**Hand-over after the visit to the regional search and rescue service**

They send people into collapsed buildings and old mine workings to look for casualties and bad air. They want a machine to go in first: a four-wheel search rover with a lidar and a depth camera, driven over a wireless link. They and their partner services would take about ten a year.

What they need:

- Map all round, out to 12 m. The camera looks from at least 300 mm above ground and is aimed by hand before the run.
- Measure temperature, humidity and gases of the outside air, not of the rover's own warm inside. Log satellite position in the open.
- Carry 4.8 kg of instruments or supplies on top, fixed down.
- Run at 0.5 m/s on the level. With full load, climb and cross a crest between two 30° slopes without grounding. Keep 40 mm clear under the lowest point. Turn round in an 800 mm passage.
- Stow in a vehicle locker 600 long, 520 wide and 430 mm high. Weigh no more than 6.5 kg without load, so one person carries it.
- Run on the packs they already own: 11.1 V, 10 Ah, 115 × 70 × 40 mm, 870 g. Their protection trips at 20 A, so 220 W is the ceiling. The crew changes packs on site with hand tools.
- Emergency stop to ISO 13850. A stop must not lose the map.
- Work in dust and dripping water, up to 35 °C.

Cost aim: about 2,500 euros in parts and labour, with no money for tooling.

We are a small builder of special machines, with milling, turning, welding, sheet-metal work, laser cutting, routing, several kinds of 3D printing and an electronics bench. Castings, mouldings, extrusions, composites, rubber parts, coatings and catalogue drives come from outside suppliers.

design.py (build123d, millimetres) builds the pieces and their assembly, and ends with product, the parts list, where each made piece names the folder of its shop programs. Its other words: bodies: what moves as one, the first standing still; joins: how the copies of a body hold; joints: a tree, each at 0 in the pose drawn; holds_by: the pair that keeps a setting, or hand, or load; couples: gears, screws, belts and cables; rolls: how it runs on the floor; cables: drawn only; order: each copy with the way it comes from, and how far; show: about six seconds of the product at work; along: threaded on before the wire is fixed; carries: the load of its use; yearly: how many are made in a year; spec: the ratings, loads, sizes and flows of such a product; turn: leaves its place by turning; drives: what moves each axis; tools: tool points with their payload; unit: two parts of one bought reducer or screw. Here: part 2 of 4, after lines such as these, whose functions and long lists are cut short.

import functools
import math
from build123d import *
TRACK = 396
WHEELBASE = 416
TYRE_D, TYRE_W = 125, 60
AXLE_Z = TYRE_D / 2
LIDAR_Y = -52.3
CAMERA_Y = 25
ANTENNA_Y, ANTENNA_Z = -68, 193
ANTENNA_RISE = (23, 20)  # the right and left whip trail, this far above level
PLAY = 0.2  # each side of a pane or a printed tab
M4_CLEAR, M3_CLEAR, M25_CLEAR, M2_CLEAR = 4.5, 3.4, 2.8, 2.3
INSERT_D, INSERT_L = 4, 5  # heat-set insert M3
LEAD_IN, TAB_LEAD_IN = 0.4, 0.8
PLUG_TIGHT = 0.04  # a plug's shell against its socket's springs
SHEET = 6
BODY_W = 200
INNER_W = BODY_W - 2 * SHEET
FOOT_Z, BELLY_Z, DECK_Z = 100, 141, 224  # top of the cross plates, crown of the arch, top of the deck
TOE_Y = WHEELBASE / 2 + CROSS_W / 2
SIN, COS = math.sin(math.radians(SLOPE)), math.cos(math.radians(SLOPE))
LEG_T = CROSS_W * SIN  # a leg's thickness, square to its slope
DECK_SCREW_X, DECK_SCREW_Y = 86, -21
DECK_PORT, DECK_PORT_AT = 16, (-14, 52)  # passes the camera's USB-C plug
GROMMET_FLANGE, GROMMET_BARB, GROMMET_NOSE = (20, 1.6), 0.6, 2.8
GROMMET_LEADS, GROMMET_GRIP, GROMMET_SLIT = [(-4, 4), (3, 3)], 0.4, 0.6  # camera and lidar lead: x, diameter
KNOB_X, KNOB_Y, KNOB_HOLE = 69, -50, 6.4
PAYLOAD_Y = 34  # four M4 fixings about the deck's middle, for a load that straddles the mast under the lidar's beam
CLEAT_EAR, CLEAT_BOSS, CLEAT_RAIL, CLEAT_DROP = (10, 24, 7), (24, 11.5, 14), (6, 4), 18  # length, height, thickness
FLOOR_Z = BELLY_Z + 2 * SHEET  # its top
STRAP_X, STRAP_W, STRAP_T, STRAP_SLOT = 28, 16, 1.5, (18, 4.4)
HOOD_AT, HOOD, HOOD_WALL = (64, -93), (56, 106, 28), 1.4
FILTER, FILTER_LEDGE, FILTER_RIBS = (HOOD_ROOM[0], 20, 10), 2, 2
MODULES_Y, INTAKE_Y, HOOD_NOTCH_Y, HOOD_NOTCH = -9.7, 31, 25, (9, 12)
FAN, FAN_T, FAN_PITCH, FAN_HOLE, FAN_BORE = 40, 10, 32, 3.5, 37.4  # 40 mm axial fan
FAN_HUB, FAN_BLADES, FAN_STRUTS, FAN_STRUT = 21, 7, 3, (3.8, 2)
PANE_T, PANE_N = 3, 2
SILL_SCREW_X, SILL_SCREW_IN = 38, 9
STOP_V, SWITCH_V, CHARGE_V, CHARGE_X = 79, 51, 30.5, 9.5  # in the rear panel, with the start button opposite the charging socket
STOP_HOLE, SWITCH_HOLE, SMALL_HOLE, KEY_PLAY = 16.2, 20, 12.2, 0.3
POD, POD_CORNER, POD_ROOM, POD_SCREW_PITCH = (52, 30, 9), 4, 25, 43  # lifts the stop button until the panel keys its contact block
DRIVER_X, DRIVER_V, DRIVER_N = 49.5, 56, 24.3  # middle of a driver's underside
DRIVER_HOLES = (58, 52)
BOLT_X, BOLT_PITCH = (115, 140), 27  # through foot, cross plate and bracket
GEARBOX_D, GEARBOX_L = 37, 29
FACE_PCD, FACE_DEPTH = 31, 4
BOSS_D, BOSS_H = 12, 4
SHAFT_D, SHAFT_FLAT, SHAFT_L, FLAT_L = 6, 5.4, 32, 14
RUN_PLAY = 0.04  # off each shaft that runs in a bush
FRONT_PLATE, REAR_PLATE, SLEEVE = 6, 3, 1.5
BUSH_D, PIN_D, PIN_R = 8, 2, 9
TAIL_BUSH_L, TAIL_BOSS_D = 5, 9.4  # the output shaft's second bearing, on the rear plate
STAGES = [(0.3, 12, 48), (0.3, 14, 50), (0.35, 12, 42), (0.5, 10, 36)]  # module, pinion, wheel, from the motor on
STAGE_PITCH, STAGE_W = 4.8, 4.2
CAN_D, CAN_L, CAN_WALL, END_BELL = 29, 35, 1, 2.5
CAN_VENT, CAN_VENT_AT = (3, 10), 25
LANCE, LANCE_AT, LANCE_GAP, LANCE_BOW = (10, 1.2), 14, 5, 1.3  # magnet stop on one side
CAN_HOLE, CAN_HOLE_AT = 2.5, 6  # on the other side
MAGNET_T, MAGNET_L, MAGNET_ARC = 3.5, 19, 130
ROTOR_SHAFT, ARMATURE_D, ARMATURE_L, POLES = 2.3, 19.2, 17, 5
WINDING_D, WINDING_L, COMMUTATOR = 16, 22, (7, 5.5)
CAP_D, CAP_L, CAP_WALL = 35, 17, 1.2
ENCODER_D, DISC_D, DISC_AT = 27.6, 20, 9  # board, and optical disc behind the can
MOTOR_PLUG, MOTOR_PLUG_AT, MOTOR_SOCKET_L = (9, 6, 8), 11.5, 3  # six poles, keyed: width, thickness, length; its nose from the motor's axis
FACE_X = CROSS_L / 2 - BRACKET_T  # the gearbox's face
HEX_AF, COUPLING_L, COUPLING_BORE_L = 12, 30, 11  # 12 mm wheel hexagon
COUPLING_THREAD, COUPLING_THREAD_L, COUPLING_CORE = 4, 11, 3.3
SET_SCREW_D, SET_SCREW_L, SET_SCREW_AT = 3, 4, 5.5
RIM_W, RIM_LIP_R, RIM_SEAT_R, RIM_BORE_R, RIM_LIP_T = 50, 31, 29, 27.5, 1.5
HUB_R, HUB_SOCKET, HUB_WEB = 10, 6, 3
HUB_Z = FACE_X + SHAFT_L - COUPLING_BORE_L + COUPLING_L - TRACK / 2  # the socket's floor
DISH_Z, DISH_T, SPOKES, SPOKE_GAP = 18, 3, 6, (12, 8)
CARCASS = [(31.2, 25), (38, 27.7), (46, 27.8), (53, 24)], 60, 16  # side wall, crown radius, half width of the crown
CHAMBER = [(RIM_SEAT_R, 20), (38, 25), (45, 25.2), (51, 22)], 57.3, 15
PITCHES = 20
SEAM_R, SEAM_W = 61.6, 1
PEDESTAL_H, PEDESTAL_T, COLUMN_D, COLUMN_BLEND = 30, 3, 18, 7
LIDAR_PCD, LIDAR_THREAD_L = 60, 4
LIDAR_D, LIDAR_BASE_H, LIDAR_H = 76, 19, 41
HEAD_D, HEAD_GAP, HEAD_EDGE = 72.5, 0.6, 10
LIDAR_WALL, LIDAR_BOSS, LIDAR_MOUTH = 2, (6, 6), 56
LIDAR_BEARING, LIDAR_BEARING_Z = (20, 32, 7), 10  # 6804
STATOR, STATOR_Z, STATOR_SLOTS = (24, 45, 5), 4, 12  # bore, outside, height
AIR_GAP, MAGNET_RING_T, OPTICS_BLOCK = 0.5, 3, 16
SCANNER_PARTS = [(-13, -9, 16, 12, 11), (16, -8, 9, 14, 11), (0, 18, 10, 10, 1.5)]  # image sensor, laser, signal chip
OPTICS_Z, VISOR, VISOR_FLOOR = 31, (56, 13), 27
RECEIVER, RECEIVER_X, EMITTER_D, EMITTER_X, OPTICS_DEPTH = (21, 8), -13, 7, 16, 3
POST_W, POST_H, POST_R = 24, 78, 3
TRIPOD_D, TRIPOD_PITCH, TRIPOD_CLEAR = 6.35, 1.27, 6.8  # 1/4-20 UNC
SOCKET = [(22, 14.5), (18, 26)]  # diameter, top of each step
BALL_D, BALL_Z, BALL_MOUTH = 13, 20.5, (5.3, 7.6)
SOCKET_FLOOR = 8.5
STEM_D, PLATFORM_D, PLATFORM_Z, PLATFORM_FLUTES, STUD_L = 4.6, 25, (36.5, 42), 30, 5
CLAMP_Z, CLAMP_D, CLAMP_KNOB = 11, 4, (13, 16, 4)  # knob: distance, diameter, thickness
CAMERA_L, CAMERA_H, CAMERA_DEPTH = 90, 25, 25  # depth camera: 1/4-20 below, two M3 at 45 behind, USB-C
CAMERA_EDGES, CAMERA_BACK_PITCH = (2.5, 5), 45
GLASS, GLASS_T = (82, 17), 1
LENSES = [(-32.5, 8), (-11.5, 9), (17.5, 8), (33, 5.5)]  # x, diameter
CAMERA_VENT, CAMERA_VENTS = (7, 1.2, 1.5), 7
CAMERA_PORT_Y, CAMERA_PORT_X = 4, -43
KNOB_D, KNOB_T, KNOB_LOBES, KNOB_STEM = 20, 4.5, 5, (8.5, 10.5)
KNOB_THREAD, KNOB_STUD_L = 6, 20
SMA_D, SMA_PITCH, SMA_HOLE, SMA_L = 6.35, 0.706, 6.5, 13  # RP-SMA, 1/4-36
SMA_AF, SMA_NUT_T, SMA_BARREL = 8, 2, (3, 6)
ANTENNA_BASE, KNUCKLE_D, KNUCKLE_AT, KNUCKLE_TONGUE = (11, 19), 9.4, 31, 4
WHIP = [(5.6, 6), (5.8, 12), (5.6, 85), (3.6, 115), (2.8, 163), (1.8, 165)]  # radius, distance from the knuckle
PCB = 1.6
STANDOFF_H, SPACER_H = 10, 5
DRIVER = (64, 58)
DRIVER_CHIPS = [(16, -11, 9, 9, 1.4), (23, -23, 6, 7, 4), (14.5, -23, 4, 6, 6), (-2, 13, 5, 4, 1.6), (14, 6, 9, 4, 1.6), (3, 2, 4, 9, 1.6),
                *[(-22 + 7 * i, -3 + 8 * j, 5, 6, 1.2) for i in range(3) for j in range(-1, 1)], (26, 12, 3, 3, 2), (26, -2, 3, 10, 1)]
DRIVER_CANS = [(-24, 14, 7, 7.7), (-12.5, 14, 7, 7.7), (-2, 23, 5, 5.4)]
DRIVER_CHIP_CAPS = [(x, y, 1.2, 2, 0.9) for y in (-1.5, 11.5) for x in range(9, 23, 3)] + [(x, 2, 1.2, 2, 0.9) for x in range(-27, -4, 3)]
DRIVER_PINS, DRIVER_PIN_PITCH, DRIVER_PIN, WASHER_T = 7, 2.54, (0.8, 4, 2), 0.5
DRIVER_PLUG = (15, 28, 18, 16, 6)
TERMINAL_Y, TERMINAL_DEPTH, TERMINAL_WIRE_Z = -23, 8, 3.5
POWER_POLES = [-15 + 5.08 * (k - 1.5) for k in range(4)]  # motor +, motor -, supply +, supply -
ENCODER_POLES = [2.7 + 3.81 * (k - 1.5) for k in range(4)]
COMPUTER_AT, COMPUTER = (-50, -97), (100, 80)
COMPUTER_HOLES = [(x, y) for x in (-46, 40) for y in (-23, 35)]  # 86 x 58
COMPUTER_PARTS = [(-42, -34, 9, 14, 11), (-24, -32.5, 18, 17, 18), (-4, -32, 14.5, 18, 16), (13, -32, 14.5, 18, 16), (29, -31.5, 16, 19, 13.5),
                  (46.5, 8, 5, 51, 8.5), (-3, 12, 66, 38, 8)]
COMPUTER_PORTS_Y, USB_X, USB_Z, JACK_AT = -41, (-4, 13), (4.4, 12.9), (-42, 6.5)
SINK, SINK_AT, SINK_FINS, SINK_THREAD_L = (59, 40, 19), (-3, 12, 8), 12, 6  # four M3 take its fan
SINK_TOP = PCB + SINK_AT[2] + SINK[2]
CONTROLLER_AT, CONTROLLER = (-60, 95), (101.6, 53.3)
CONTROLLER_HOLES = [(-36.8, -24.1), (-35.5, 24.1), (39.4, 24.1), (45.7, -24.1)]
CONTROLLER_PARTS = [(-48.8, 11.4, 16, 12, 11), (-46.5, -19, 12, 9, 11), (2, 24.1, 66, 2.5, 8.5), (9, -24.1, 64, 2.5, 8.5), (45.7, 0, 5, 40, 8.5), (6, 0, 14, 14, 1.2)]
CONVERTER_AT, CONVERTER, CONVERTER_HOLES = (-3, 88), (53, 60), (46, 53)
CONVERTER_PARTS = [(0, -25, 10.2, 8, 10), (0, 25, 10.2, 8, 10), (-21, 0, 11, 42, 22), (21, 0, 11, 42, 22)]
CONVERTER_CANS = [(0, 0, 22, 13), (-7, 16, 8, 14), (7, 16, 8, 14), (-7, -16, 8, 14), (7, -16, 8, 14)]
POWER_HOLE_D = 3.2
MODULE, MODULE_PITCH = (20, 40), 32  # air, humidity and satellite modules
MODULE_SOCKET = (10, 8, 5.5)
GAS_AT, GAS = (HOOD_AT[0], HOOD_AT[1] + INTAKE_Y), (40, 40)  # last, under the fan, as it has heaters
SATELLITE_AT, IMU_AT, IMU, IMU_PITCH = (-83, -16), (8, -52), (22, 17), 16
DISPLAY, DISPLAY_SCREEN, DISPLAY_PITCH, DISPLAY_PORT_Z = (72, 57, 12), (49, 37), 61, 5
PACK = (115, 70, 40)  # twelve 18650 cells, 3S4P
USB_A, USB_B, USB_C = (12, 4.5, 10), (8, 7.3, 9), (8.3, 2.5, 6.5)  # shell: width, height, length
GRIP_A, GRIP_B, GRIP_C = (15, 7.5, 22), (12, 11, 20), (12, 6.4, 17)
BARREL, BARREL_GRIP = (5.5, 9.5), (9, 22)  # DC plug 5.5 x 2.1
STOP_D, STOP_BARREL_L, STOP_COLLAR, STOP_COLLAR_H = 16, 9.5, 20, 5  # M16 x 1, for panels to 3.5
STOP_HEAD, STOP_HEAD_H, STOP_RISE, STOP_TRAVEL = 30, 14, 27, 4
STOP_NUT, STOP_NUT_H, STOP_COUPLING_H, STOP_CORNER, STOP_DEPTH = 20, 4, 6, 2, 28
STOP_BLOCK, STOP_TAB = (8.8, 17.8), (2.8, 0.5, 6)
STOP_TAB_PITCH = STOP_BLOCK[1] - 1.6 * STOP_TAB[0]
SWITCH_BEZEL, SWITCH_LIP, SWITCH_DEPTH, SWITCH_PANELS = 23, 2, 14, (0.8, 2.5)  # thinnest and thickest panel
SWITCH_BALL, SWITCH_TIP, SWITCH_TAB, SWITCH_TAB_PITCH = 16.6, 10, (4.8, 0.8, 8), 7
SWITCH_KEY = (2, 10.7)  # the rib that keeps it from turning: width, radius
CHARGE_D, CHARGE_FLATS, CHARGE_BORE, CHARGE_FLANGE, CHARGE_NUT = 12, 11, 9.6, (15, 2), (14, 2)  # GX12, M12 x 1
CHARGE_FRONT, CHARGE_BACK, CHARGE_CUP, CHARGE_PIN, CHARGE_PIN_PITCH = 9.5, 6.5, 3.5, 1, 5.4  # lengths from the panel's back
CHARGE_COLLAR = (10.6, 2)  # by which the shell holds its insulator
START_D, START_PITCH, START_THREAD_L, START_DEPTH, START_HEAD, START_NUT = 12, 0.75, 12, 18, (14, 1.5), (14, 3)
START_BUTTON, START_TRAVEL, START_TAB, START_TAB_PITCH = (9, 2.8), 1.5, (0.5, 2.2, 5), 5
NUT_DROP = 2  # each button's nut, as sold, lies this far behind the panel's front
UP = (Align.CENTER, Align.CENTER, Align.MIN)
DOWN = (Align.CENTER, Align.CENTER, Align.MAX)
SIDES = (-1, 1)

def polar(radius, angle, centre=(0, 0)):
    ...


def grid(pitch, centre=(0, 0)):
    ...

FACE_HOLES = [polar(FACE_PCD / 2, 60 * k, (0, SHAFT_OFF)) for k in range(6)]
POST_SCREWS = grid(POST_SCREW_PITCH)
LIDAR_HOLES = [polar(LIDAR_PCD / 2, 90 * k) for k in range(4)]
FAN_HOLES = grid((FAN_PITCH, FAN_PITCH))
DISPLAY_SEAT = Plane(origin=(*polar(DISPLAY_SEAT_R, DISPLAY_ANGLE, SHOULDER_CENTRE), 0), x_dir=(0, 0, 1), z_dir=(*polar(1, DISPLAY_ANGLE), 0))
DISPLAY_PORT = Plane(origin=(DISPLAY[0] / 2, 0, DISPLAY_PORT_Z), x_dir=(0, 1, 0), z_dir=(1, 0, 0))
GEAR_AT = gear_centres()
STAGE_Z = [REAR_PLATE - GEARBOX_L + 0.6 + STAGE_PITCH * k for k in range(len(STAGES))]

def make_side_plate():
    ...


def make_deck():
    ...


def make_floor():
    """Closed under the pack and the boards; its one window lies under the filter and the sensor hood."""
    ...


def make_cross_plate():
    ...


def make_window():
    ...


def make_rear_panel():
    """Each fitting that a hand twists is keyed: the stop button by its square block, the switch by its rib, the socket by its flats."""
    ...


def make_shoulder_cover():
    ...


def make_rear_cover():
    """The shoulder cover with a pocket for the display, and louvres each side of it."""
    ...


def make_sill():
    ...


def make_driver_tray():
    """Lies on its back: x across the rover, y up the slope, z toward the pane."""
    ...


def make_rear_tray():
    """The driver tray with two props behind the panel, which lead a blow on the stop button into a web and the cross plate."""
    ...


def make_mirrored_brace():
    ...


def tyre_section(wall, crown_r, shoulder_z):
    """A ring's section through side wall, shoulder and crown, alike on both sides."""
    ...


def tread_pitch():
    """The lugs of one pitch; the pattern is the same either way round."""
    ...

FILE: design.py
@functools.cache
def make_tyre():
    carcass, chamber, lugs = tyre_section(*CARCASS), tyre_section(*CHAMBER), tread_pitch()
    with BuildPart() as tyre:
        revolve(carcass, Axis.Z)
        Cylinder(RIM_LIP_R + 1, RIM_W - 2 * RIM_LIP_T)  # beads
        Cylinder(SEAM_R, SEAM_W)
        with PolarLocations(0, PITCHES):
            add(lugs)
        revolve(chamber, Axis.Z, mode=Mode.SUBTRACT)
        Cylinder(RIM_SEAT_R, TYRE_W, mode=Mode.SUBTRACT)
    return tyre.part


def make_tyre_foam():
    chamber = tyre_section(*CHAMBER)
    with BuildPart() as foam:
        revolve(chamber, Axis.Z)
    return foam.part


def make_rim():
    half = RIM_W / 2
    lip = [(RIM_BORE_R + 0.8, half), (RIM_LIP_R, half), (RIM_LIP_R, half - RIM_LIP_T), (RIM_SEAT_R, half - RIM_LIP_T)]
    with BuildPart() as rim:
        with BuildSketch(Plane.XZ):
            Polygon((RIM_BORE_R, half - 2), (RIM_BORE_R, 2 - half), *[(r, -z) for r, z in lip], *reversed(lip), align=None)
            Polygon((0, HUB_Z - HUB_SOCKET), (HUB_R, HUB_Z - HUB_SOCKET), (HUB_R, HUB_Z + HUB_WEB + DISH_T), (RIM_BORE_R, DISH_Z - DISH_T), (RIM_BORE_R, DISH_Z),
                    (HUB_R - 1, HUB_Z + HUB_WEB + 2 * DISH_T), (HUB_R - 3.5, HUB_Z + HUB_WEB + 2 * DISH_T), (HUB_R - 4, HUB_Z + HUB_WEB), (0, HUB_Z + HUB_WEB), align=None)
        revolve(axis=Axis.Z)
        with BuildSketch():
            with PolarLocations(RIM_BORE_R - SPOKE_GAP[0] / 2 - 1.5, SPOKES):
                SlotOverall(*SPOKE_GAP)
        extrude(amount=half, mode=Mode.SUBTRACT)
        with BuildSketch(Plane.XY.offset(HUB_Z)):
            RegularPolygon(HEX_AF / 2 + 0.05, 6, major_radius=False)
        extrude(amount=-HUB_SOCKET, mode=Mode.SUBTRACT)
        Cylinder(COUPLING_THREAD / 2 + 0.1, RIM_W, mode=Mode.SUBTRACT)
    return rim.part


# ======== Bought: gearmotor. The face lies on z = 0, the output shaft on the z axis ========

CAN_Z = -GEARBOX_L
CAP_Z = CAN_Z - CAN_L
TAIL_Z = CAN_Z + REAR_PLATE
MOTOR_PORT = Location((0, MOTOR_PLUG_AT, CAP_Z - CAP_L / 2), (-90, 0, 0))
MESH_GAP = 0.05  # gears are drawn as blanks, just under their pitch circles


def pitch_radius(stage, wheel):
    return STAGES[stage][0] * STAGES[stage][1 + wheel] / 2 - MESH_GAP


def make_gearbox():
    with BuildPart() as box:
        with Locations(GEAR_AT[0]):
            Cylinder(GEARBOX_D / 2, GEARBOX_L, align=DOWN)
            chamfer(box.edges().filter_by(GeomType.CIRCLE), 0.5)
            with Locations((0, 0, -FRONT_PLATE)):
                Cylinder(GEARBOX_D / 2 - SLEEVE, GEARBOX_L - FRONT_PLATE - REAR_PLATE, align=DOWN, mode=Mode.SUBTRACT)
            with Locations((0, 0, CAN_Z)):
                Cylinder(BUSH_D / 2, REAR_PLATE, align=UP, mode=Mode.SUBTRACT)
        Cylinder(BOSS_D / 2, BOSS_H, align=UP)
        chamfer(box.edges().group_by(Axis.Z)[-1], 0.6)
        with Locations((0, 0, -FRONT_PLATE)):
            Cylinder(BUSH_D / 2, FRONT_PLATE + BOSS_H, align=UP, mode=Mode.SUBTRACT)
        with Locations((0, 0, TAIL_Z)):
            Cylinder(TAIL_BOSS_D / 2, TAIL_BUSH_L, align=UP)
            Cylinder(BUSH_D / 2, TAIL_BUSH_L, align=UP, mode=Mode.SUBTRACT)
        with Locations((0, 0, -FRONT_PLATE)), Locations(*GEAR_AT[1:4]):
            Cylinder(PIN_D / 2 - RUN_PLAY / 2, GEARBOX_L - FRONT_PLATE - REAR_PLATE, align=DOWN)
        with Locations(*FACE_HOLES):
            Hole(1.5, FACE_DEPTH)
    return box.part


def make_bush(start, length):
    with BuildPart() as bush:
        with BuildSketch(Plane.XY.offset(start)):
            Circle(BUSH_D / 2)
            Circle(SHAFT_D / 2, mode=Mode.SUBTRACT)
        extrude(amount=length)
    return bush.part


def make_output_shaft():
    """Runs in two bushes, with its gear between them."""
    with BuildPart() as shaft:
        with Locations((0, 0, SHAFT_L)):
            Cylinder((SHAFT_D - RUN_PLAY) / 2, SHAFT_L - TAIL_Z - PLAY, align=DOWN)
        chamfer(shaft.edges().group_by(Axis.Z)[-1], LEAD_IN)
        with Locations((0, 0, STAGE_Z[3])):
            Cylinder(pitch_radius(3, 1), STAGE_W, align=UP)
            Cylinder(BUSH_D / 2, -FRONT_PLATE - STAGE_Z[3] - 0.1, align=UP)  # thrust collars, each side of the bush
        with Locations((0, 0, BOSS_H + 0.1)):
            Cylinder(BUSH_D / 2, 0.6, align=UP)
        with Locations((0, SHAFT_FLAT - SHAFT_D / 2, SHAFT_L)):
            Box(SHAFT_D, SHAFT_D, FLAT_L, align=(Align.CENTER, Align.MIN, Align.MAX), mode=Mode.SUBTRACT)
    return shaft.part


def make_cluster_gear(stage):
    """The wheel of one stage and the pinion of the next, on a hub that runs from plate to plate."""
    with BuildPart() as gear:
        with Locations((0, 0, -FRONT_PLATE - 0.1)):
            Cylinder(PIN_D / 2 + 0.4, GEARBOX_L - FRONT_PLATE - REAR_PLATE - 0.2, align=DOWN)
        with Locations((0, 0, STAGE_Z[stage])):
            Cylinder(pitch_radius(stage, 1), STAGE_W, align=UP)
            Cylinder(pitch_radius(stage + 1, 0), STAGE_PITCH + STAGE_W, align=UP)
        Hole(PIN_D / 2)
    return gear.part


def make_motor_can():
    lances = [SagittaArc(*[(s * LANCE_GAP / 2, CAN_Z - LANCE_AT + t * LANCE[0] / 2) for t in SIDES], -s * LANCE_BOW) for s in SIDES]
    with BuildPart() as can:
        with Locations((0, 0, CAN_Z)):
            Cylinder(CAN_D / 2, CAN_L, align=DOWN)
            with Locations((0, 0, -CAN_WALL)):
                Cylinder(CAN_D / 2 - CAN_WALL, CAN_L - CAN_WALL - END_BELL, align=DOWN, mode=Mode.SUBTRACT)
            Cylinder(BUSH_D / 2, REAR_PLATE - 0.5, align=UP)  # front sleeve bearing, which also pilots the gearbox
        with BuildSketch(Plane.YZ):
            with Locations((0, CAN_Z - CAN_VENT_AT)):
                RectangleRounded(CAN_VENT[1], CAN_VENT[0], 1)
        extrude(amount=CAN_D, both=True, mode=Mode.SUBTRACT)
        with BuildSketch(Plane.YZ):
            for arc in lances:
                SlotArc(arc, LANCE[1])
        extrude(amount=CAN_D, mode=Mode.SUBTRACT)
        with Locations(Location((0, 0, CAN_Z - CAN_HOLE_AT), (0, -90, 0))):
            Cylinder(CAN_HOLE / 2, CAN_D, align=UP, mode=Mode.SUBTRACT)
        with Locations((0, 0, CAP_Z + END_BELL)):
            for s in SIDES:  # brushes
                with Locations((0, s * (COMMUTATOR[0] / 2 + 0.05), 0)):
                    Box(3, 6, 4, align=(Align.CENTER, Align.MIN if s > 0 else Align.MAX, Align.MIN))
        Hole(ROTOR_SHAFT / 2 + RUN_PLAY / 2)
    return can.part


def make_motor_magnets():
    bore = CAN_D / 2 - CAN_WALL
    with BuildPart() as magnets:
        for angle in (90, 270):
            with BuildSketch(Plane.XZ.rotated((0, 0, angle - MAGNET_ARC / 2))):
                with Locations((bore - MAGNET_T / 2, CAN_Z - LANCE_AT)):
                    Rectangle(MAGNET_T, MAGNET_L)
            revolve(axis=Axis.Z, revolution_arc=MAGNET_ARC)
    return magnets.part


def make_motor_rotor():
    tail = CAP_Z - DISC_AT
    with BuildPart() as rotor:
        with Locations((0, 0, CAN_Z - LANCE_AT)):
            Cylinder(ARMATURE_D / 2, ARMATURE_L)
            with PolarLocations(ARMATURE_D / 2, POLES):
                Box(4, 2, ARMATURE_L, mode=Mode.SUBTRACT)
            Cylinder(WINDING_D / 2, WINDING_L)
        with Locations((0, 0, CAP_Z + END_BELL + 0.1)):
            Cylinder(COMMUTATOR[0] / 2, COMMUTATOR[1], align=UP)
            Cylinder(ROTOR_SHAFT, CAN_L - CAN_WALL - END_BELL - 0.2, align=UP)  # thrust sleeve
        with Locations((0, 0, tail)):
            Cylinder(ROTOR_SHAFT / 2, STAGE_Z[0] - tail, align=UP)
            Cylinder(DISC_D / 2, 0.4, align=UP)
        with Locations((0, 0, STAGE_Z[0])):
            Cylinder(pitch_radius(0, 0), STAGE_W, align=UP)
    return rotor.part


def make_encoder_board():
    with BuildPart() as board:
        with Locations((0, 0, CAP_Z)):
            Cylinder(ENCODER_D / 2, PCB, align=DOWN)
            Cylinder(ROTOR_SHAFT, PCB, align=DOWN, mode=Mode.SUBTRACT)
            with Locations((0, -DISC_D / 2, 0)):
                Box(7, 6, DISC_AT + 3, align=DOWN)  # optical fork
        with Locations((0, 0, CAP_Z - DISC_AT + 0.2)):
            Cylinder(DISC_D / 2 + 0.5, 1.6, mode=Mode.SUBTRACT)
        with Locations((0, MOTOR_PLUG_AT - 1, CAP_Z - PCB)):  # socket
            Box(MOTOR_PLUG[0] + 2, MOTOR_SOCKET_L + 1, (CAP_L + MOTOR_PLUG[1]) / 2 + 1 - PCB, align=(Align.CENTER, Align.MIN, Align.MAX))
        with Locations(MOTOR_PORT):
            Box(*MOTOR_PLUG, align=UP, mode=Mode.SUBTRACT)
    return board.part


def make_encoder_cap():
    with BuildPart() as cap:
        with Locations((0, 0, CAP_Z)):
            Cylinder(CAP_D / 2, CAP_L, align=DOWN)
            fillet(cap.edges().group_by(Axis.Z)[0], 0.8)
            Cylinder(ENCODER_D / 2 + PLAY, CAP_WALL, align=DOWN, mode=Mode.SUBTRACT)
        with Locations((0, 0, CAP_Z - CAP_L / 2)):
            Cylinder(CAP_D / 2 - CAP_WALL, CAP_L - 2 * CAP_WALL, mode=Mode.SUBTRACT)
        with Locations(MOTOR_PORT):
            Box(MOTOR_PLUG[0] + 1, MOTOR_PLUG[1] + 1, MOTOR_PLUG[2], align=UP, mode=Mode.SUBTRACT)
    return cap.part


def make_motor_plug():
    width, thick, length = MOTOR_PLUG
    with BuildPart() as plug:
        Box(width, thick + PLUG_TIGHT, length, align=UP)
        chamfer(plug.edges().group_by(Axis.Z)[0], LEAD_IN)
    return plug.part


# ======== Bought: lidar, ball head, camera ========

def make_lidar_base():
    with BuildPart() as base:
        Cylinder(LIDAR_D / 2, LIDAR_BASE_H, align=UP)
        fillet(base.edges().filter_by(GeomType.CIRCLE), 0.8)
        with Locations((0, 0, LIDAR_WALL)):
            Cylinder(LIDAR_D / 2 - LIDAR_WALL, LIDAR_BASE_H - 2 * LIDAR_WALL, align=UP, mode=Mode.SUBTRACT)
            Cylinder(LIDAR_MOUTH / 2, LIDAR_BASE_H, align=UP, mode=Mode.SUBTRACT)
        Cylinder(STATOR[0] / 2, LIDAR_BEARING_Z, align=UP)  # post for stator and bearing
        Cylinder(LIDAR_BEARING[0] / 2, LIDAR_BEARING_Z + LIDAR_BEARING[2], align=UP)
        with Locations(*LIDAR_HOLES):
            Cylinder(LIDAR_BOSS[0] / 2, LIDAR_BOSS[1], align=UP)
            Cylinder(1.5, LIDAR_THREAD_L, align=UP, mode=Mode.SUBTRACT)
    return base.part


def make_lidar_stator():
    bore, outside, height = STATOR
    with BuildPart() as stator:
        with BuildSketch(Plane.XY.offset(STATOR_Z)):
            Circle(outside / 2)
            Circle(bore / 2, mode=Mode.SUBTRACT)
            with PolarLocations(outside / 2, STATOR_SLOTS):
                Rectangle((outside - bore) * 0.7, 2, mode=Mode.SUBTRACT)
        extrude(amount=height)
    return stator.part


def make_lidar_rotor():
    """A hub on the bearing, and a bell that carries the magnet ring round the stator."""
    hub, ring, low = LIDAR_BEARING[1] / 2, STATOR[1] / 2 + AIR_GAP, LIDAR_BEARING_Z
    with BuildPart() as rotor:
        with BuildSketch(Plane.XZ):
            Polygon((hub, low), (ring, low), (ring, STATOR_Z), (ring + MAGNET_RING_T, STATOR_Z), (ring + MAGNET_RING_T, low + LIDAR_WALL),
                    (hub + LIDAR_WALL, low + LIDAR_WALL), (hub + LIDAR_WALL, LIDAR_BASE_H + HEAD_GAP), (hub, LIDAR_BASE_H + HEAD_GAP), align=None)
        revolve(axis=Axis.Z)
    return rotor.part


def head_room(inset):
    with BuildSketch(Plane.XY.offset(LIDAR_BASE_H + HEAD_GAP + LIDAR_WALL)) as room:
        Circle(HEAD_D / 2 - LIDAR_WALL - inset)
        with Locations((0, inset - OPTICS_BLOCK)):
            Rectangle(HEAD_D, HEAD_D, align=(Align.CENTER, Align.MAX), mode=Mode.SUBTRACT)
    return room.sketch


def make_scanner_board():
    outline = head_room(AIR_GAP)
    with BuildPart() as board:
        extrude(outline, amount=PCB)
        with Locations((0, 0, LIDAR_BASE_H + HEAD_GAP + LIDAR_WALL)):
            parts(SCANNER_PARTS)
    return board.part


def optics():
    with BuildSketch(Plane.XZ.offset(VISOR_FLOOR - OPTICS_DEPTH)) as openings:
        with Locations((RECEIVER_X, OPTICS_Z)):
            SlotOverall(*RECEIVER)
        with Locations((EMITTER_X, OPTICS_Z)):
            Circle(EMITTER_D / 2)
    return openings.sketch


def make_lidar_head():
    openings, room = optics(), head_room(0)
    with BuildPart() as head:
        with Locations((0, 0, LIDAR_H)):
            Cylinder(HEAD_D / 2, LIDAR_H - LIDAR_BASE_H - HEAD_GAP, align=DOWN)
        fillet(head.edges().group_by(Axis.Z)[-1], HEAD_EDGE)
        fillet(head.edges().group_by(Axis.Z)[0], 1.5)
        extrude(room, amount=LIDAR_H - LIDAR_BASE_H - HEAD_GAP - 4 * LIDAR_WALL, mode=Mode.SUBTRACT)
        Cylinder(LIDAR_BEARING[0] / 2, OPTICS_Z, align=UP, mode=Mode.SUBTRACT)  # for the contactless link
        with BuildPart(mode=Mode.SUBTRACT):  # the visor: a shallow dish round both openings
            with BuildSketch(Plane.XZ):
                with Locations((0, OPTICS_Z)):
                    SlotOverall(*VISOR)
            extrude(amount=HEAD_D)
            Cylinder(HEAD_D / 2 - OPTICS_DEPTH, LIDAR_H, align=UP, mode=Mode.SUBTRACT)
        extrude(openings, amount=HEAD_D / 2, mode=Mode.SUBTRACT)
    return head.part


def make_lidar_optics():
    openings = optics()
    with BuildPart() as lenses:
        extrude(openings, amount=OPTICS_DEPTH / 2)
    return lenses.part


CUP_CONE = (3, 9, 14)  # the cup's wedge: radius and height of its tip, height of its rim


def make_ball_socket():
    (wide, step), (narrow, top) = SOCKET
    throat = BALL_Z + math.sqrt((BALL_D / 2) ** 2 - BALL_MOUTH[0] ** 2)
    bore = BALL_D / 2 + 0.1
    with BuildPart() as socket:
        with BuildSketch(Plane.XZ):
            Polygon((0, 0), (wide / 2, 0), (wide / 2, step - 0.8), (narrow / 2, step), (narrow / 2, top - 0.6), (narrow / 2 - 0.6, top), (BALL_MOUTH[1], top),
                    (BALL_MOUTH[0], throat), (0, throat), align=None)
        revolve(axis=Axis.Z)
        with Locations((0, 0, BALL_Z)):
            Sphere(BALL_D / 2, mode=Mode.SUBTRACT)
            Cylinder(bore, BALL_Z - SOCKET_FLOOR, align=DOWN, mode=Mode.SUBTRACT)
        Cylinder(TRIPOD_D / 2, SOCKET_FLOOR - 1, align=UP, mode=Mode.SUBTRACT)
        with Locations(Location((0, 0, CLAMP_Z), (0, 90, 0))):
            Cylinder(CLAMP_D / 2, wide, align=UP, mode=Mode.SUBTRACT)
    return socket.part


def make_ball_cup():
    tip, low, rim = CUP_CONE
    with BuildPart() as cup:
        with BuildSketch(Plane.XZ):
            Polygon((0, low), (tip, low), (BALL_D / 2, rim), (BALL_D / 2, BALL_Z - 3.5), (0, BALL_Z - 3.5), align=None)
        revolve(axis=Axis.Z)
        with Locations((0, 0, BALL_Z)):
            Sphere(BALL_D / 2, mode=Mode.SUBTRACT)
    return cup.part


def make_ball_stem():
    low, high = PLATFORM_Z
    with BuildPart() as stem:
        with Locations((0, 0, BALL_Z)):
            Sphere(BALL_D / 2)
        with BuildSketch(Plane.XZ):
            Polygon((0, BALL_Z), (STEM_D / 2, BALL_Z), (STEM_D / 2, low - 4), (STEM_D / 2 + 1, low - 3), (STEM_D / 2 + 1, low), (PLATFORM_D / 2 - 4, low),
                    (PLATFORM_D / 2, low + 2.5), (PLATFORM_D / 2, high), (TRIPOD_D / 2, high), (TRIPOD_D / 2, high + STUD_L), (0, high + STUD_L), align=None)
        revolve(axis=Axis.Z)
        with Locations((0, 0, low)), PolarLocations(PLATFORM_D / 2 + 0.2, PLATFORM_FLUTES):
            Cylinder(0.6, high - low, align=UP, mode=Mode.SUBTRACT)  # knurl
    return stem.part


def make_clamp_screw():
    """Along z, which points out of the socket; its cone point wedges the cup upward."""
    at, d, thick = CLAMP_KNOB
    tip, low, rim = CUP_CONE
    lean = (BALL_D / 2 - tip) / (rim - low)
    point = tip + (CLAMP_Z - low) * lean
    with BuildPart() as screw:
        with BuildSketch(Plane.XY.offset(at)) as wings:
            SlotOverall(d, d / 2)
            Circle(d / 3)
        extrude(amount=thick)
        chamfer(screw.faces().filter_by(Axis.Z).edges(), 0.8)
        with BuildSketch(Plane.XZ):
            Polygon((0, point), (CLAMP_D / 2, point + lean * CLAMP_D / 2), (CLAMP_D / 2, at), (0, at), align=None)
        revolve(axis=Axis.Z)
    return screw.part


FRONT = Plane.XZ.offset(CAMERA_DEPTH / 2)
CAMERA_PORT = Plane(origin=(CAMERA_PORT_X, CAMERA_PORT_Y, 0), x_dir=(0, 0, 1), z_dir=(-1, 0, 0))


def make_camera_body():
    with BuildPart() as body:
        with BuildSketch(FRONT):
            SlotOverall(CAMERA_L, CAMERA_H)
        extrude(amount=-CAMERA_DEPTH)
        fillet(body.edges().group_by(Axis.Y)[0], CAMERA_EDGES[0])
        fillet(body.edges().group_by(Axis.Y)[-1], CAMERA_EDGES[1])
        with BuildSketch(FRONT):
            SlotOverall(*GLASS)
        extrude(amount=-GLASS_T, mode=Mode.SUBTRACT)
        with Locations(*[(0, 6, s * CAMERA_H / 2) for s in SIDES]), GridLocations(CAMERA_VENT[0] + 2, 0, CAMERA_VENTS, 1):
            Box(CAMERA_VENT[0], CAMERA_VENT[1], 2 * CAMERA_VENT[2], mode=Mode.SUBTRACT)
        with Locations((0, 0, -CAMERA_H / 2)):
            Cylinder(TRIPOD_D / 2, STUD_L + 1.5, align=UP, mode=Mode.SUBTRACT)
        with Locations(*[Location((s * CAMERA_BACK_PITCH / 2, CAMERA_DEPTH / 2, 0), (-90, 0, 0)) for s in SIDES]):
            Hole(1.5, 3)
        with Locations(CAMERA_PORT):
            Box(*USB_C, align=DOWN, mode=Mode.SUBTRACT)
            Box(GRIP_C[0] + 1, GRIP_C[1] + 1, GRIP_C[2], align=UP, mode=Mode.SUBTRACT)
    return body.part


def make_camera_glass():
    with BuildPart() as glass:
        with BuildSketch(FRONT):
            SlotOverall(*GLASS)
            for x, d in LENSES:
                with Locations((x, 0)):
                    Circle(d / 2, mode=Mode.SUBTRACT)
        extrude(amount=-GLASS_T)
    return glass.part


def make_camera_lenses():
    with BuildPart() as lenses:
        with BuildSketch(FRONT.offset(-GLASS_T)):
            for x, d in LENSES:
                with Locations((x, 0)):
                    Circle(d / 2)
                    Circle(d / 6, mode=Mode.SUBTRACT)
        extrude(amount=GLASS_T * 0.7)
    return lenses.part


# ======== Bought: knobs, grommet, antennas, rear panel fittings ========

def make_knob():
    with BuildPart() as knob:
        with BuildSketch(Plane.XY.offset(KNOB_STEM[1])) as grip:
            Circle(KNOB_D / 2)
            with PolarLocations(KNOB_D / 2 + 0.5, KNOB_LOBES, 54):
                Circle(KNOB_D / 5, mode=Mode.SUBTRACT)
            fillet(grip.vertices(), 1.5)
        extrude(amount=KNOB_T)
        fillet(knob.faces().filter_by(Axis.Z).edges(), 1.2)
        Cylinder(KNOB_STEM[0] / 2, KNOB_STEM[1], align=UP)
        Cylinder(KNOB_THREAD / 2, KNOB_STUD_L, align=DOWN)
    return knob.part


def make_grommet():
    """Soft and slit to each bore, so that it goes over both leads and grips them. The deck's top lies on z = 0."""
    body, (flange, lip) = DECK_PORT / 2, GROMMET_FLANGE
    with BuildPart() as grommet:
        with BuildSketch(Plane.XZ):
            Polygon((0, lip), (0, -SHEET - GROMMET_NOSE), (body - GROMMET_BARB, -SHEET - GROMMET_NOSE), (body + GROMMET_BARB, -SHEET - GROMMET_BARB), (body, -SHEET),
                    (body, 0), (flange / 2, 0), (flange / 2, lip), align=None)
        revolve(axis=Axis.Z)
        with BuildSketch():
            for x, d in GROMMET_LEADS:
                with Locations((x, 0)):
                    Circle((d - GROMMET_GRIP) / 2)
                    Rectangle(flange, GROMMET_SLIT, align=(Align.MIN if x > 0 else Align.MAX, Align.CENTER))
        extrude(amount=SHEET + GROMMET_NOSE, both=True, mode=Mode.SUBTRACT)
    return grommet.part


def make_antenna_socket():
    """Its flange lies on z = 0, inside the side plate."""
    with BuildPart() as socket:
        with BuildSketch():
            RegularPolygon(SMA_AF / 2, 6, major_radius=False)
        extrude(amount=-SMA_NUT_T)
        Cylinder(SMA_BARREL[0] / 2, SMA_BARREL[1], align=DOWN)
        Cylinder(SMA_D / 2, SMA_L, align=UP)
    return socket.part


def make_antenna_base():
    """Screws onto the socket, with its mouth on z = 0; the knuckle's pin lies along y."""
    d, length = ANTENNA_BASE
    with BuildPart() as base:
        Cylinder(d / 2, length, align=UP)
        chamfer(base.edges().filter_by(GeomType.CIRCLE), 0.7)
        with Locations((0, 0, length / 2)), PolarLocations(d / 2 + 0.2, 12):
            Cylinder(0.6, length - 5, mode=Mode.SUBTRACT)  # finger flutes
        Cylinder(KNUCKLE_D / 2, KNUCKLE_AT - KNUCKLE_D * 0.7, align=UP)
        with BuildSketch(Plane.XZ):
            with Locations((0, KNUCKLE_AT - KNUCKLE_D / 2)):
                SlotCenterToCenter(KNUCKLE_D, KNUCKLE_D - 1.4, rotation=90)
        extrude(amount=KNUCKLE_TONGUE / 2, both=True)
        with Locations(Location((0, 0, KNUCKLE_AT), (90, 0, 0))):
            Cylinder(1, KNUCKLE_D)
        Cylinder(SMA_D / 2, SMA_L - SHEET - SMA_NUT_T, align=UP, mode=Mode.SUBTRACT)
    return base.part


def make_antenna_whip():
    """Along x, from the knuckle's pin."""
    with BuildPart() as whip:
        with BuildSketch():
            with BuildLine():
                CenterArc((0, 0), WHIP[0][0], 90, 90)
                Polyline((0, WHIP[0][0]), *[(x, r) for r, x in WHIP], (WHIP[-1][1], 0), (-WHIP[0][0], 0))
            make_face()
        revolve(axis=Axis.X)
        with Locations((KNUCKLE_D / 2 - 0.5, 0, KNUCKLE_D / 2 - 0.7)):
            Box(2 * KNUCKLE_D, KNUCKLE_TONGUE, 2 * KNUCKLE_D, align=(Align.MAX, Align.CENTER, Align.MAX), mode=Mode.SUBTRACT)
        Cylinder(1, 2 * KNUCKLE_D, rotation=(90, 0, 0), mode=Mode.SUBTRACT)
    return whip.part

def make_stop_body():
    with BuildPart() as body:
        Cylinder(STOP_COLLAR / 2, STOP_COLLAR_H, align=UP)
        fillet(body.edges().group_by(Axis.Z)[-1], 1.2)
        Cylinder(STOP_D / 2, STOP_BARREL_L, align=DOWN)
        with Locations((0, 0, STOP_COLLAR_H)):
            Cylinder(0.41 * STOP_D + 0.15, 2 * STOP_TRAVEL + 2, mode=Mode.SUBTRACT)  # the head's stem slides here
    return body.part


def make_stop_head():
    with BuildPart() as head:
        with Locations((0, 0, STOP_RISE)):
            Cylinder(STOP_HEAD / 2, STOP_HEAD_H, align=DOWN)
        fillet(head.edges().group_by(Axis.Z)[-1], STOP_HEAD_H / 2)
        fillet(head.edges().group_by(Axis.Z)[0], 1.5)
        with Locations((0, 0, STOP_COLLAR_H - 0.8)):
            Cylinder(0.41 * STOP_D, STOP_RISE - STOP_COLLAR_H - 2, align=UP)
        with BuildSketch(Plane.XY.offset(STOP_RISE)):  # arrows that show the way to release it
            for angle in (0, 120, 240):
                SlotArc(CenterArc((0, 0), 0.19 * STOP_HEAD, angle, 60), 0.035 * STOP_HEAD)
                with Locations(polar(0.19 * STOP_HEAD, angle)):
                    RegularPolygon(0.07 * STOP_HEAD, 3, rotation=angle + 30)
        extrude(amount=-0.7, mode=Mode.SUBTRACT)
    return head.part


def make_stop_nut():
    with BuildPart() as nut:
        with BuildSketch(Plane.XY.offset(-NUT_DROP)):
            Circle(STOP_NUT / 2)
            with PolarLocations(STOP_NUT / 2, 12):
                Circle(0.05 * STOP_NUT, mode=Mode.SUBTRACT)
            Circle(STOP_D / 2, mode=Mode.SUBTRACT)
        extrude(amount=-STOP_NUT_H)
    return nut.part


def make_stop_contacts():
    width, length = STOP_BLOCK
    with BuildPart() as contacts:
        with Locations((0, 0, -STOP_BARREL_L)):
            Box(STOP_COLLAR, STOP_COLLAR, STOP_COUPLING_H, align=DOWN)
        fillet(contacts.edges().filter_by(Axis.Z), STOP_CORNER)
        with Locations((0, 0, -STOP_DEPTH)):
            with GridLocations(width, 0, 2, 1):
                Box(width - 0.3, length, STOP_DEPTH - STOP_BARREL_L - STOP_COUPLING_H, align=UP)
            with GridLocations(width, STOP_TAB_PITCH, 2, 2):
                Box(*STOP_TAB, align=DOWN)
    return contacts.part


def make_switch_body():
    r, (thin, thick), (wide, gauge, long) = SWITCH_HOLE / 2 - 0.15, SWITCH_PANELS, SWITCH_TAB
    with BuildPart() as body:
        Cylinder(SWITCH_BEZEL / 2, SWITCH_LIP, align=UP)
        fillet(body.edges().group_by(Axis.Z)[-1], SWITCH_LIP / 2)
        Cylinder(r, SWITCH_DEPTH, align=DOWN)
        with BuildSketch(Plane.XZ):  # sprung wings: their slope grips the hole's back edge
            Polygon((r - 1, 1 - SWITCH_DEPTH), (r - 0.2, 1 - SWITCH_DEPTH), (r + 0.9, -thick - 0.4), (r + 0.15, -thin), (r - 1, -thin), align=None)
            mirror(about=Plane.YZ)
        extrude(amount=2.5, both=True)
        Box(*SWITCH_KEY, 2 * thick, align=(Align.CENTER, Align.MIN, Align.MAX))
        Sphere(SWITCH_BALL / 2 + 0.2, mode=Mode.SUBTRACT)
        with Locations((0, 0, -SWITCH_DEPTH)), GridLocations(0, SWITCH_TAB_PITCH, 1, 2):
            Box(wide, gauge, long, align=DOWN)
            with Locations((0, 0, 3 - long)):
                Cylinder(wide / 6, 2, rotation=(90, 0, 0), mode=Mode.SUBTRACT)
    return body.part


def make_switch_rocker():
    r = SWITCH_BALL / 2
    with BuildPart() as rocker:
        with Locations(Rot(SWITCH_TIP, 0, 0)):
            Sphere(r)
            with Locations((0, 0, -r / 2)):
                Box(2 * r, 2 * r, r, align=DOWN, mode=Mode.SUBTRACT)
            for s, align in ((1, Align.MIN), (-1, Align.MAX)):
                with Locations(Location((0, 0, SWITCH_LIP - 0.2), (s * SWITCH_TIP, 0, 0))):
                    Box(3 * r, 3 * r, 2 * r, align=(Align.CENTER, align, Align.MIN), mode=Mode.SUBTRACT)
    return rocker.part


def make_charge_body():
    """Goes in from behind: its flange lies on the panel's back, at z = 0."""
    with BuildPart() as body:
        Cylinder(CHARGE_D / 2, CHARGE_FRONT, align=UP)
        chamfer(body.edges().group_by(Axis.Z)[-1], LEAD_IN)
        Box(CHARGE_D, CHARGE_FLATS, CHARGE_FRONT, align=UP, mode=Mode.INTERSECT)
        Cylinder(CHARGE_FLANGE[0] / 2, CHARGE_FLANGE[1], align=DOWN)
        Cylinder(CHARGE_D / 2, CHARGE_BACK, align=DOWN)
        Hole(CHARGE_BORE / 2)
        with Locations((0, 0, -CHARGE_BACK / 2)):
            Cylinder(CHARGE_COLLAR[0] / 2, CHARGE_COLLAR[1], mode=Mode.SUBTRACT)
        with Locations((CHARGE_BORE / 2, 0)):
            Box(1.2, 2.2, CHARGE_FRONT, align=UP, mode=Mode.SUBTRACT)  # for the plug's key
    return body.part


def make_charge_insulator():
    with BuildPart() as insulator:
        Cylinder(CHARGE_BORE / 2, CHARGE_BACK, align=DOWN)
        with Locations((0, 0, -CHARGE_BACK / 2)):
            Cylinder(CHARGE_COLLAR[0] / 2, CHARGE_COLLAR[1])
        with GridLocations(CHARGE_PIN_PITCH, 0, 2, 1):
            Hole(CHARGE_PIN / 2)
    return insulator.part


def make_charge_contacts():
    with BuildPart() as pins:
        with Locations((0, 0, -CHARGE_BACK - CHARGE_CUP)), GridLocations(CHARGE_PIN_PITCH, 0, 2, 1):
            Cylinder(CHARGE_PIN / 2, CHARGE_CUP + CHARGE_BACK + CHARGE_FRONT - 2, align=UP)
    return pins.part


def make_start_body():
    with BuildPart() as body:
        Cylinder(START_HEAD[0] / 2, START_HEAD[1], align=UP)
        chamfer(body.edges().group_by(Axis.Z)[-1], 0.8)
        Cylinder(START_D / 2, START_THREAD_L, align=DOWN)
        Cylinder(START_D / 2 - 1, START_DEPTH, align=DOWN)
        with Locations((0, 0, -START_DEPTH)), GridLocations(START_TAB_PITCH, 0, 2, 1):
            Box(*START_TAB, align=DOWN)
        with Locations((0, 0, START_HEAD[1])):
            Hole(START_BUTTON[0] / 2 + 0.1, START_BUTTON[1] + START_TRAVEL - PLAY)
    return body.part


def make_start_button():
    with BuildPart() as button:
        with Locations((0, 0, START_HEAD[1] + 0.3)):
            Cylinder(START_BUTTON[0] / 2, START_BUTTON[1], align=DOWN)
        fillet(button.edges().group_by(Axis.Z)[-1], 0.25)
    return button.part


def make_start_nut():
    with BuildPart() as nut:
        with BuildSketch(Plane.XY.offset(-NUT_DROP)):
            RegularPolygon(START_NUT[0] / 2, 6, major_radius=False)
            Circle(START_D / 2 + RUN_PLAY, mode=Mode.SUBTRACT)
        extrude(amount=-START_NUT[1])
    return nut.part


# ======== Bought: fans and filter. A fan's outlet face lies on z = 0, and its lead leaves toward -y ========

def make_fan_frame():
    with BuildPart() as frame:
        with BuildSketch():
            RectangleRounded(FAN, FAN, (FAN - FAN_PITCH) / 2 - 0.6)
            Circle(FAN_BORE / 2, mode=Mode.SUBTRACT)
            with Locations(*FAN_HOLES):
                Circle(FAN_HOLE / 2, mode=Mode.SUBTRACT)
        extrude(amount=FAN_T)
        with BuildSketch():
            Circle(FAN_HUB / 2)
            with PolarLocations(0, FAN_STRUTS, -90):
                Rectangle((FAN + FAN_BORE) / 4, FAN_STRUT[0], align=(Align.MIN, Align.CENTER))
        extrude(amount=FAN_STRUT[1])
    return frame.part


def make_fan_rotor():
    """The blades are drawn flat."""
    low, high = FAN_STRUT[1] + 0.4, FAN_T - 0.5
    with BuildPart() as rotor:
        with Locations((0, 0, (low + high) / 2)):
            with PolarLocations(FAN_HUB / 2 - 2, FAN_BLADES):
                Box(FAN_HUB / 2, high - low + 2, 0.8, rotation=(38, 0, 0), align=(Align.MIN, Align.CENTER, Align.CENTER))
            Cylinder(FAN_BORE / 2 - 0.6, high - low, mode=Mode.INTERSECT)
            Cylinder(FAN_HUB / 2, high - low)
    return rotor.part


def make_air_filter():
    with BuildPart() as foam:
        Box(*FILTER, align=UP)
    return foam.part


# ======== Bought: boards, pack and plugs ========

def parts(rows):
    for x, y, *size in rows:
        with Locations((x, y, PCB)):
            Box(*size, align=UP)


def cans(rows):
    for x, y, d, height in rows:
        with Locations((x, y, PCB)):
            Cylinder(d / 2, height, align=UP)


def bare_board(size, holes, d):
    with BuildSketch() as outline:
        RectangleRounded(*size, 1.5)
        with Locations(*holes):
            Circle(d / 2, mode=Mode.SUBTRACT)
    return outline.sketch


def make_driver_board():
    outline = bare_board(DRIVER, grid(DRIVER_HOLES), POWER_HOLE_D)
    with BuildPart() as board:
        extrude(outline, amount=PCB)
        parts(DRIVER_CHIPS)
    return board.part


def make_driver_terminals():
    with BuildPart() as blocks:
        for poles, height in ((POWER_POLES, 10), (ENCODER_POLES, 8.5)):
            pitch = poles[1] - poles[0]
            parts([(sum(poles) / len(poles), TERMINAL_Y, pitch * len(poles) - 0.2, TERMINAL_DEPTH, height)])
            with Locations(*[(x, TERMINAL_Y, PCB + height) for x in poles]):
                Hole(pitch * 0.32, 2)
            with Locations(*[(x, TERMINAL_Y - TERMINAL_DEPTH / 2, PCB + TERMINAL_WIRE_Z) for x in poles]):
                Box(pitch * 0.6, 4, 3, mode=Mode.SUBTRACT)
    return blocks.part


def make_driver_capacitors():
    with BuildPart() as capacitors:
        cans(DRIVER_CANS)
        parts(DRIVER_CHIP_CAPS)
    return capacitors.part


def make_driver_plug():
    x, y, _, width, height = DRIVER_PLUG
    with BuildPart() as plug:
        parts([DRIVER_PLUG])
        with Locations((x, y - width / 6, PCB + height)), GridLocations(DRIVER_PIN_PITCH, 0, DRIVER_PINS, 1):
            Box(1, width / 3, 1.6, mode=Mode.SUBTRACT)
        with Locations((x, y - width / 2, PCB)), GridLocations(DRIVER_PIN_PITCH, 0, DRIVER_PINS, 1):
            Box(*DRIVER_PIN, align=(Align.CENTER, Align.MAX, Align.MIN))
    return plug.part


def computer_port(x, z):
    return Location((x, COMPUTER_PORTS_Y, PCB + z), (90, 0, 0))


def make_computer():
    outline = bare_board(COMPUTER, COMPUTER_HOLES, M25_CLEAR)
    length, width, height = SINK
    pitch = length / SINK_FINS
    with BuildPart() as board:
        extrude(outline, amount=PCB)
        parts(COMPUTER_PARTS)
        with Locations(*[computer_port(x, z) for x in USB_X for z in USB_Z]):
            Box(*USB_A, align=DOWN, mode=Mode.SUBTRACT)
        with Locations(computer_port(*JACK_AT)):
            Hole(BARREL[0] / 2, BARREL[1])
        with Locations((SINK_AT[0], SINK_AT[1], PCB + SINK_AT[2])):
            Box(*SINK, align=UP)
            with Locations((0, 0, 3)), GridLocations(pitch, 0, SINK_FINS - 1, 1):
                Box(pitch - 1.2, width, height, align=UP, mode=Mode.SUBTRACT)
            with Locations((0, 0, height)), Locations(*FAN_HOLES):
                Box(pitch + 1.2, 6, SINK_THREAD_L + 1, align=DOWN)
                Hole(1.5, SINK_THREAD_L)
    return board.part


CONTROLLER_PORT = Plane(origin=(CONTROLLER_PARTS[0][0] - CONTROLLER_PARTS[0][2] / 2, CONTROLLER_PARTS[0][1], PCB + 6), x_dir=(0, 1, 0), z_dir=(-1, 0, 0))


def make_controller():
    outline = bare_board(CONTROLLER, CONTROLLER_HOLES, POWER_HOLE_D)
    with BuildPart() as board:
        extrude(outline, amount=PCB)
        parts(CONTROLLER_PARTS)
        with Locations(CONTROLLER_PORT):
            Box(*USB_B, align=DOWN, mode=Mode.SUBTRACT)
    return board.part


def make_converter():
    outline = bare_board(CONVERTER, grid(CONVERTER_HOLES), POWER_HOLE_D)
    with BuildPart() as board:
        extrude(outline, amount=PCB)
        parts(CONVERTER_PARTS)
        for x, y, length, width, height in CONVERTER_PARTS[2:]:  # finned sinks
            with Locations((x + math.copysign(2, x), y, PCB)), GridLocations(0, width / 8, 1, 7):
                Box(length, width / 12, height, align=UP, mode=Mode.SUBTRACT)
        cans(CONVERTER_CANS)
    return board.part


def make_module(sensor):
    """A 20 x 40 module: its sensor lies toward -y, its socket toward +y."""
    outline = bare_board(MODULE, [(0, s * MODULE_PITCH / 2) for s in SIDES], M25_CLEAR)
    with BuildPart() as board:
        extrude(outline, amount=PCB)
        parts([(0, -4.5, *sensor), (0, 8.5, *MODULE_SOCKET)])
    return board.part


def make_gas_sensor():
    outline = bare_board(GAS, [(s * MODULE_PITCH / 2, 0) for s in SIDES], M25_CLEAR)
    with BuildPart() as board:
        extrude(outline, amount=PCB)
        parts([*[(x, y, 5, 5, 1.6) for x, y in grid((12, 12), (0, 5))], (0, -14, *MODULE_SOCKET)])
    return board.part


def make_inertial_board():
    outline = bare_board(IMU, [(s * IMU_PITCH / 2, 0) for s in SIDES], M25_CLEAR)
    with BuildPart() as board:
        extrude(outline, amount=PCB)
        parts([(0, -3, 4, 4, 1), (0, 4.5, MODULE_SOCKET[0], 6, MODULE_SOCKET[2])])
    return board.part


def make_display():
    with BuildPart() as case:
        Box(*DISPLAY, align=UP)
        fillet(case.edges().filter_by(Axis.Z), 4)
        with Locations((0, 4, DISPLAY[2])):
            Box(*DISPLAY_SCREEN, 1, mode=Mode.SUBTRACT)  # 2.4 inch screen
        with Locations((0, -DISPLAY_SCREEN[1] / 2 - 3, DISPLAY[2])), GridLocations(DISPLAY_SCREEN[0] / 3, 0, 3, 1):
            Cylinder(3, 1)  # keys
        with GridLocations(DISPLAY_PITCH, 0, 2, 1):
            Cylinder(1, 5, align=UP, mode=Mode.SUBTRACT)
        with Locations(DISPLAY_PORT):
            Box(*USB_C, align=DOWN, mode=Mode.SUBTRACT)
    return case.part


def make_pack():
    with BuildPart() as pack:
        Box(*PACK, align=UP)
        fillet(pack.edges().filter_by(Axis.Y), 9)  # the sleeve follows the outer cells
    return pack.part


def make_pack_strap():
    with BuildPart() as strap:
        with BuildSketch(Plane.YZ):
            with Locations((0, (PACK[2] - SHEET) / 2)):
                RectangleRounded(PACK[1] + 2 * STRAP_T, PACK[2] + SHEET + 2 * STRAP_T, STRAP_T)
                Rectangle(PACK[1], PACK[2] + SHEET, mode=Mode.SUBTRACT)
        extrude(amount=STRAP_W / 2, both=True)
    return strap.part


def make_plug(shell, grip):
    """The grip's front lies on z = 0, and the shell points to -z."""
    with BuildPart() as plug:
        Box(grip[0], grip[1], grip[2] - 4, align=UP)
        fillet(plug.edges().filter_by(Axis.Z), 1.5)
        Cylinder(2.8, grip[2], align=UP)
        Box(shell[0], shell[1] + PLUG_TIGHT, shell[2], align=DOWN)
    return plug.part


def make_barrel_plug():
    with BuildPart() as plug:
        Cone(BARREL_GRIP[0] / 2, BARREL_GRIP[0] / 2 - 1, BARREL_GRIP[1], align=UP)
        Cylinder((BARREL[0] + PLUG_TIGHT) / 2, BARREL[1], align=DOWN)
    return plug.part


# ======== Bought: standard fasteners ========

@functools.cache
def make_screw(d, length, head_d, head_h, key=0, crown=0.3):
    """A hexagon socket of size key, or else a cross recess; crown rounds the head."""
    with BuildPart() as screw:
        Cylinder(head_d / 2, head_h, align=UP)
        fillet(screw.edges().group_by(Axis.Z)[-1], crown)
        with BuildSketch(Plane.XY.offset(head_h)):
            if key:
                RegularPolygon(key / 2, 6, major_radius=False)
            else:
                Rectangle(head_d / 2, head_d / 8)
                Rectangle(head_d / 8, head_d / 2)
        extrude(amount=-0.55 * head_h, mode=Mode.SUBTRACT)
        Cylinder(d / 2, length, align=DOWN)
        chamfer(screw.edges().group_by(Axis.Z)[0], 0.12 * d)
    return screw.part


def make_cap_screw(length):
    return make_screw(3, length, 5.5, 3, 2.5)


def make_button_screw(length):
    return make_screw(3, length, 5.7, 1.65, 2, 1.4)


def make_pan_screw(d, length):
    head_d, head_h = {2: (4, 1.6), 2.5: (5, 2.1), 2.9: (5.5, 2.4), 3: (5.6, 2.4)}[d]
    return make_screw(d, length, head_d, head_h, 0, head_h / 2)


def make_set_screw():
    with BuildPart() as screw:
        Cylinder(SET_SCREW_D / 2, SET_SCREW_L, align=DOWN)
        chamfer(screw.edges().group_by(Axis.Z)[0], 0.12 * SET_SCREW_D)
        with BuildSketch():
            RegularPolygon(SET_SCREW_D / 4, 6, major_radius=False)
        extrude(amount=-1.6, mode=Mode.SUBTRACT)
    return screw.part


@functools.cache
def make_hexagon(d, across, height, collar=0):
    """A nut or standoff; collar is a lock nut's nylon ring."""
    with BuildPart() as nut:
        with BuildSketch():
            RegularPolygon(across / 2, 6, major_radius=False)
        extrude(amount=height)
        if collar:
            Cylinder(across / 2 - 0.15, height + collar, align=UP)
        Hole(d / 2)
    return nut.part


@functools.cache
def make_ring(bore, outside, height, align=UP):
    """A washer, spacer, ring nut or insert."""
    with BuildPart() as ring:
        Cylinder(outside / 2, height, align=align)
        Hole(bore / 2)
    return ring.part


# ======== Places ========

def across(side, x, y, z):
    """A frame whose z points across the rover, to that side, and whose y points up."""
    return Location(Plane(origin=(x, y, z), x_dir=(0, side, 0), z_dir=(side, 0, 0)))


FLIP = Rot(180, 0, 0)
ENDS = [Location(), Rot(0, 0, 180)]  # front, rear
CORNERS = ["front right", "front left", "rear left", "rear right"]
CORNER_SIGNS = [(e, s) for e in (1, -1) for s in SIDES]  # end, and side as seen from that end
TOES = [end * across(1, 0, -TOE_Y, FOOT_Z) for end in ENDS]
FACES = [end * Location(Plane(origin=(0, -TOE_Y, FOOT_Z), x_dir=(1, 0, 0), z_dir=(0, -SIN, COS))) for end in ENDS]
AXLES = [end * Pos(0, -WHEELBASE / 2, FOOT_Z) for end in ENDS]
MOTORS = [end * across(s, s * FACE_X, -WHEELBASE / 2, AXLE_Z) for end in ENDS for s in SIDES]
COUPLINGS = [motor * Pos(0, 0, SHAFT_L - COUPLING_BORE_L) for motor in MOTORS]
WHEELS = [motor * Pos(0, 0, TRACK / 2 - FACE_X) for motor in MOTORS]
DRIVERS = [face * Pos(s * DRIVER_X, DRIVER_V, -DRIVER_N) for face in FACES for s in SIDES]
BOLTS = [axle * Pos(s * x, t * BOLT_PITCH / 2) for axle in AXLES for s in SIDES for x in BOLT_X for t in SIDES]
REAR_PANEL = FACES[1] * Pos(0, 0, -PANE_N)
STOP_POD, SWITCH, START = (REAR_PANEL * Pos(x, v) for x, v in ((0, STOP_V), (0, SWITCH_V), (-CHARGE_X, CHARGE_V)))
STOP = STOP_POD * Pos(0, 0, POD[2])
CHARGE = REAR_PANEL * Pos(CHARGE_X, CHARGE_V, -PANE_T)
DISPLAY_PLACE = TOES[1] * Location(DISPLAY_SEAT)
UNDER_DECK = DECK_Z - SHEET
BOARD_Z = FLOOR_Z + STANDOFF_H
MODULE_Z = FLOOR_Z + SPACER_H
COMPUTER_PLACE = Location((*COMPUTER_AT, BOARD_Z), (0, 0, 90))
CONTROLLER_PLACE = Location((*CONTROLLER_AT, BOARD_Z), (0, 0, 90))
HOOD_PLACE = Pos(*HOOD_AT, FLOOR_Z)
FANS = [HOOD_PLACE * Pos(0, INTAKE_Y, HOOD[2] + FAN_T) * FLIP, COMPUTER_PLACE * Pos(*SINK_AT[:2], SINK_TOP)]  # intake, computer
PEDESTAL = Pos(0, LIDAR_Y, DECK_Z)
LIDAR = PEDESTAL * Pos(0, 0, PEDESTAL_H)
BALL_HEAD = Pos(0, CAMERA_Y, DECK_Z + POST_H)
CAMERA = BALL_HEAD * Pos(0, 0, PLATFORM_Z[1] + CAMERA_H / 2)
ANTENNAS = [Location(Plane(origin=(s * (BODY_W / 2 + SMA_NUT_T), ANTENNA_Y, ANTENNA_Z), x_dir=(0, *polar(1, rise)), z_dir=(s, 0, 0)))
            for s, rise in zip(SIDES, ANTENNA_RISE)]
USB_PORTS = [COMPUTER_PLACE * computer_port(x, z) for x in USB_X for z in USB_Z]  # controller, lidar, display, camera


def side_holes(half_width, holes):
    """Frames that point out of both sides, at each end of the rover."""
    return [end * across(s, s * half_width, y - TOE_Y, FOOT_Z + z) for end in ENDS for s in SIDES for y, z in holes]


def cleat_holes(half_width):
    return [across(s, s * half_width, t * PAYLOAD_Y, UNDER_DECK - CLEAT_DROP) for s in SIDES for t in SIDES]


def under_sill(z):
    return [end * Pos(s * SILL_SCREW_X, SILL_SCREW_IN - TOE_Y, z) * FLIP for end in ENDS for s in SIDES]


def copies(places, piece):
    return [place * piece for place in places]


def at_height(points, z, turn=Location()):
    return [Pos(x, y, z) * turn for x, y in points]


if __name__ == "__main__":
    insert = make_ring(3, INSERT_D, INSERT_L, DOWN)
    lock_nut = make_hexagon(3, 5.5, 2.4, 1.6)
    tapping_screw, long_tapping_screw = make_pan_screw(2.9, 9.5), make_pan_screw(2.9, 13)
    race = sum(LIDAR_BEARING[:2]) / 2
    deck_screws = [(s * DECK_SCREW_X, DECK_SCREW_Y) for s in SIDES]
    knobs = [(s * KNOB_X, KNOB_Y) for s in SIDES]
    post_screws = [(x, CAMERA_Y + y) for x, y in POST_SCREWS]
    lidar_screws = [(x, LIDAR_Y + y) for x, y in LIDAR_HOLES]
    assembly = Compound(children=[
        *copies([across(1, x, 0, FOOT_Z) for x in (-BODY_W / 2, INNER_W / 2)], make_side_plate()),  # Side plate
        Pos(0, 0, UNDER_DECK) * make_deck(),  # Deck-1
        Pos(0, 0, FLOOR_Z - SHEET) * make_floor(),  # Floor-1
        *copies([axle * Pos(0, 0, -SHEET) for axle in AXLES], make_cross_plate()),  # Cross plate
        FACES[0] * Pos(0, 0, -PANE_N - PANE_T) * make_window(),  # Window-1
        FACES[1] * Pos(0, 0, -PANE_N - PANE_T) * make_rear_panel(),  # Rear panel-1
        TOES[0] * make_shoulder_cover(),  # Front shoulder cover-1
        TOES[1] * make_rear_cover(),  # Rear shoulder cover-1
        *copies(TOES, make_sill()),  # Sill
        FACES[0] * Pos(0, 0, -LEG_T) * make_driver_tray(),  # Front tray-1
        FACES[1] * Pos(0, 0, -LEG_T) * make_rear_tray(),  # Rear tray-1
        TOES[0] * Pos(0, 0, -BODY_W / 2) * make_mirrored_brace(),  # Front right brace-1
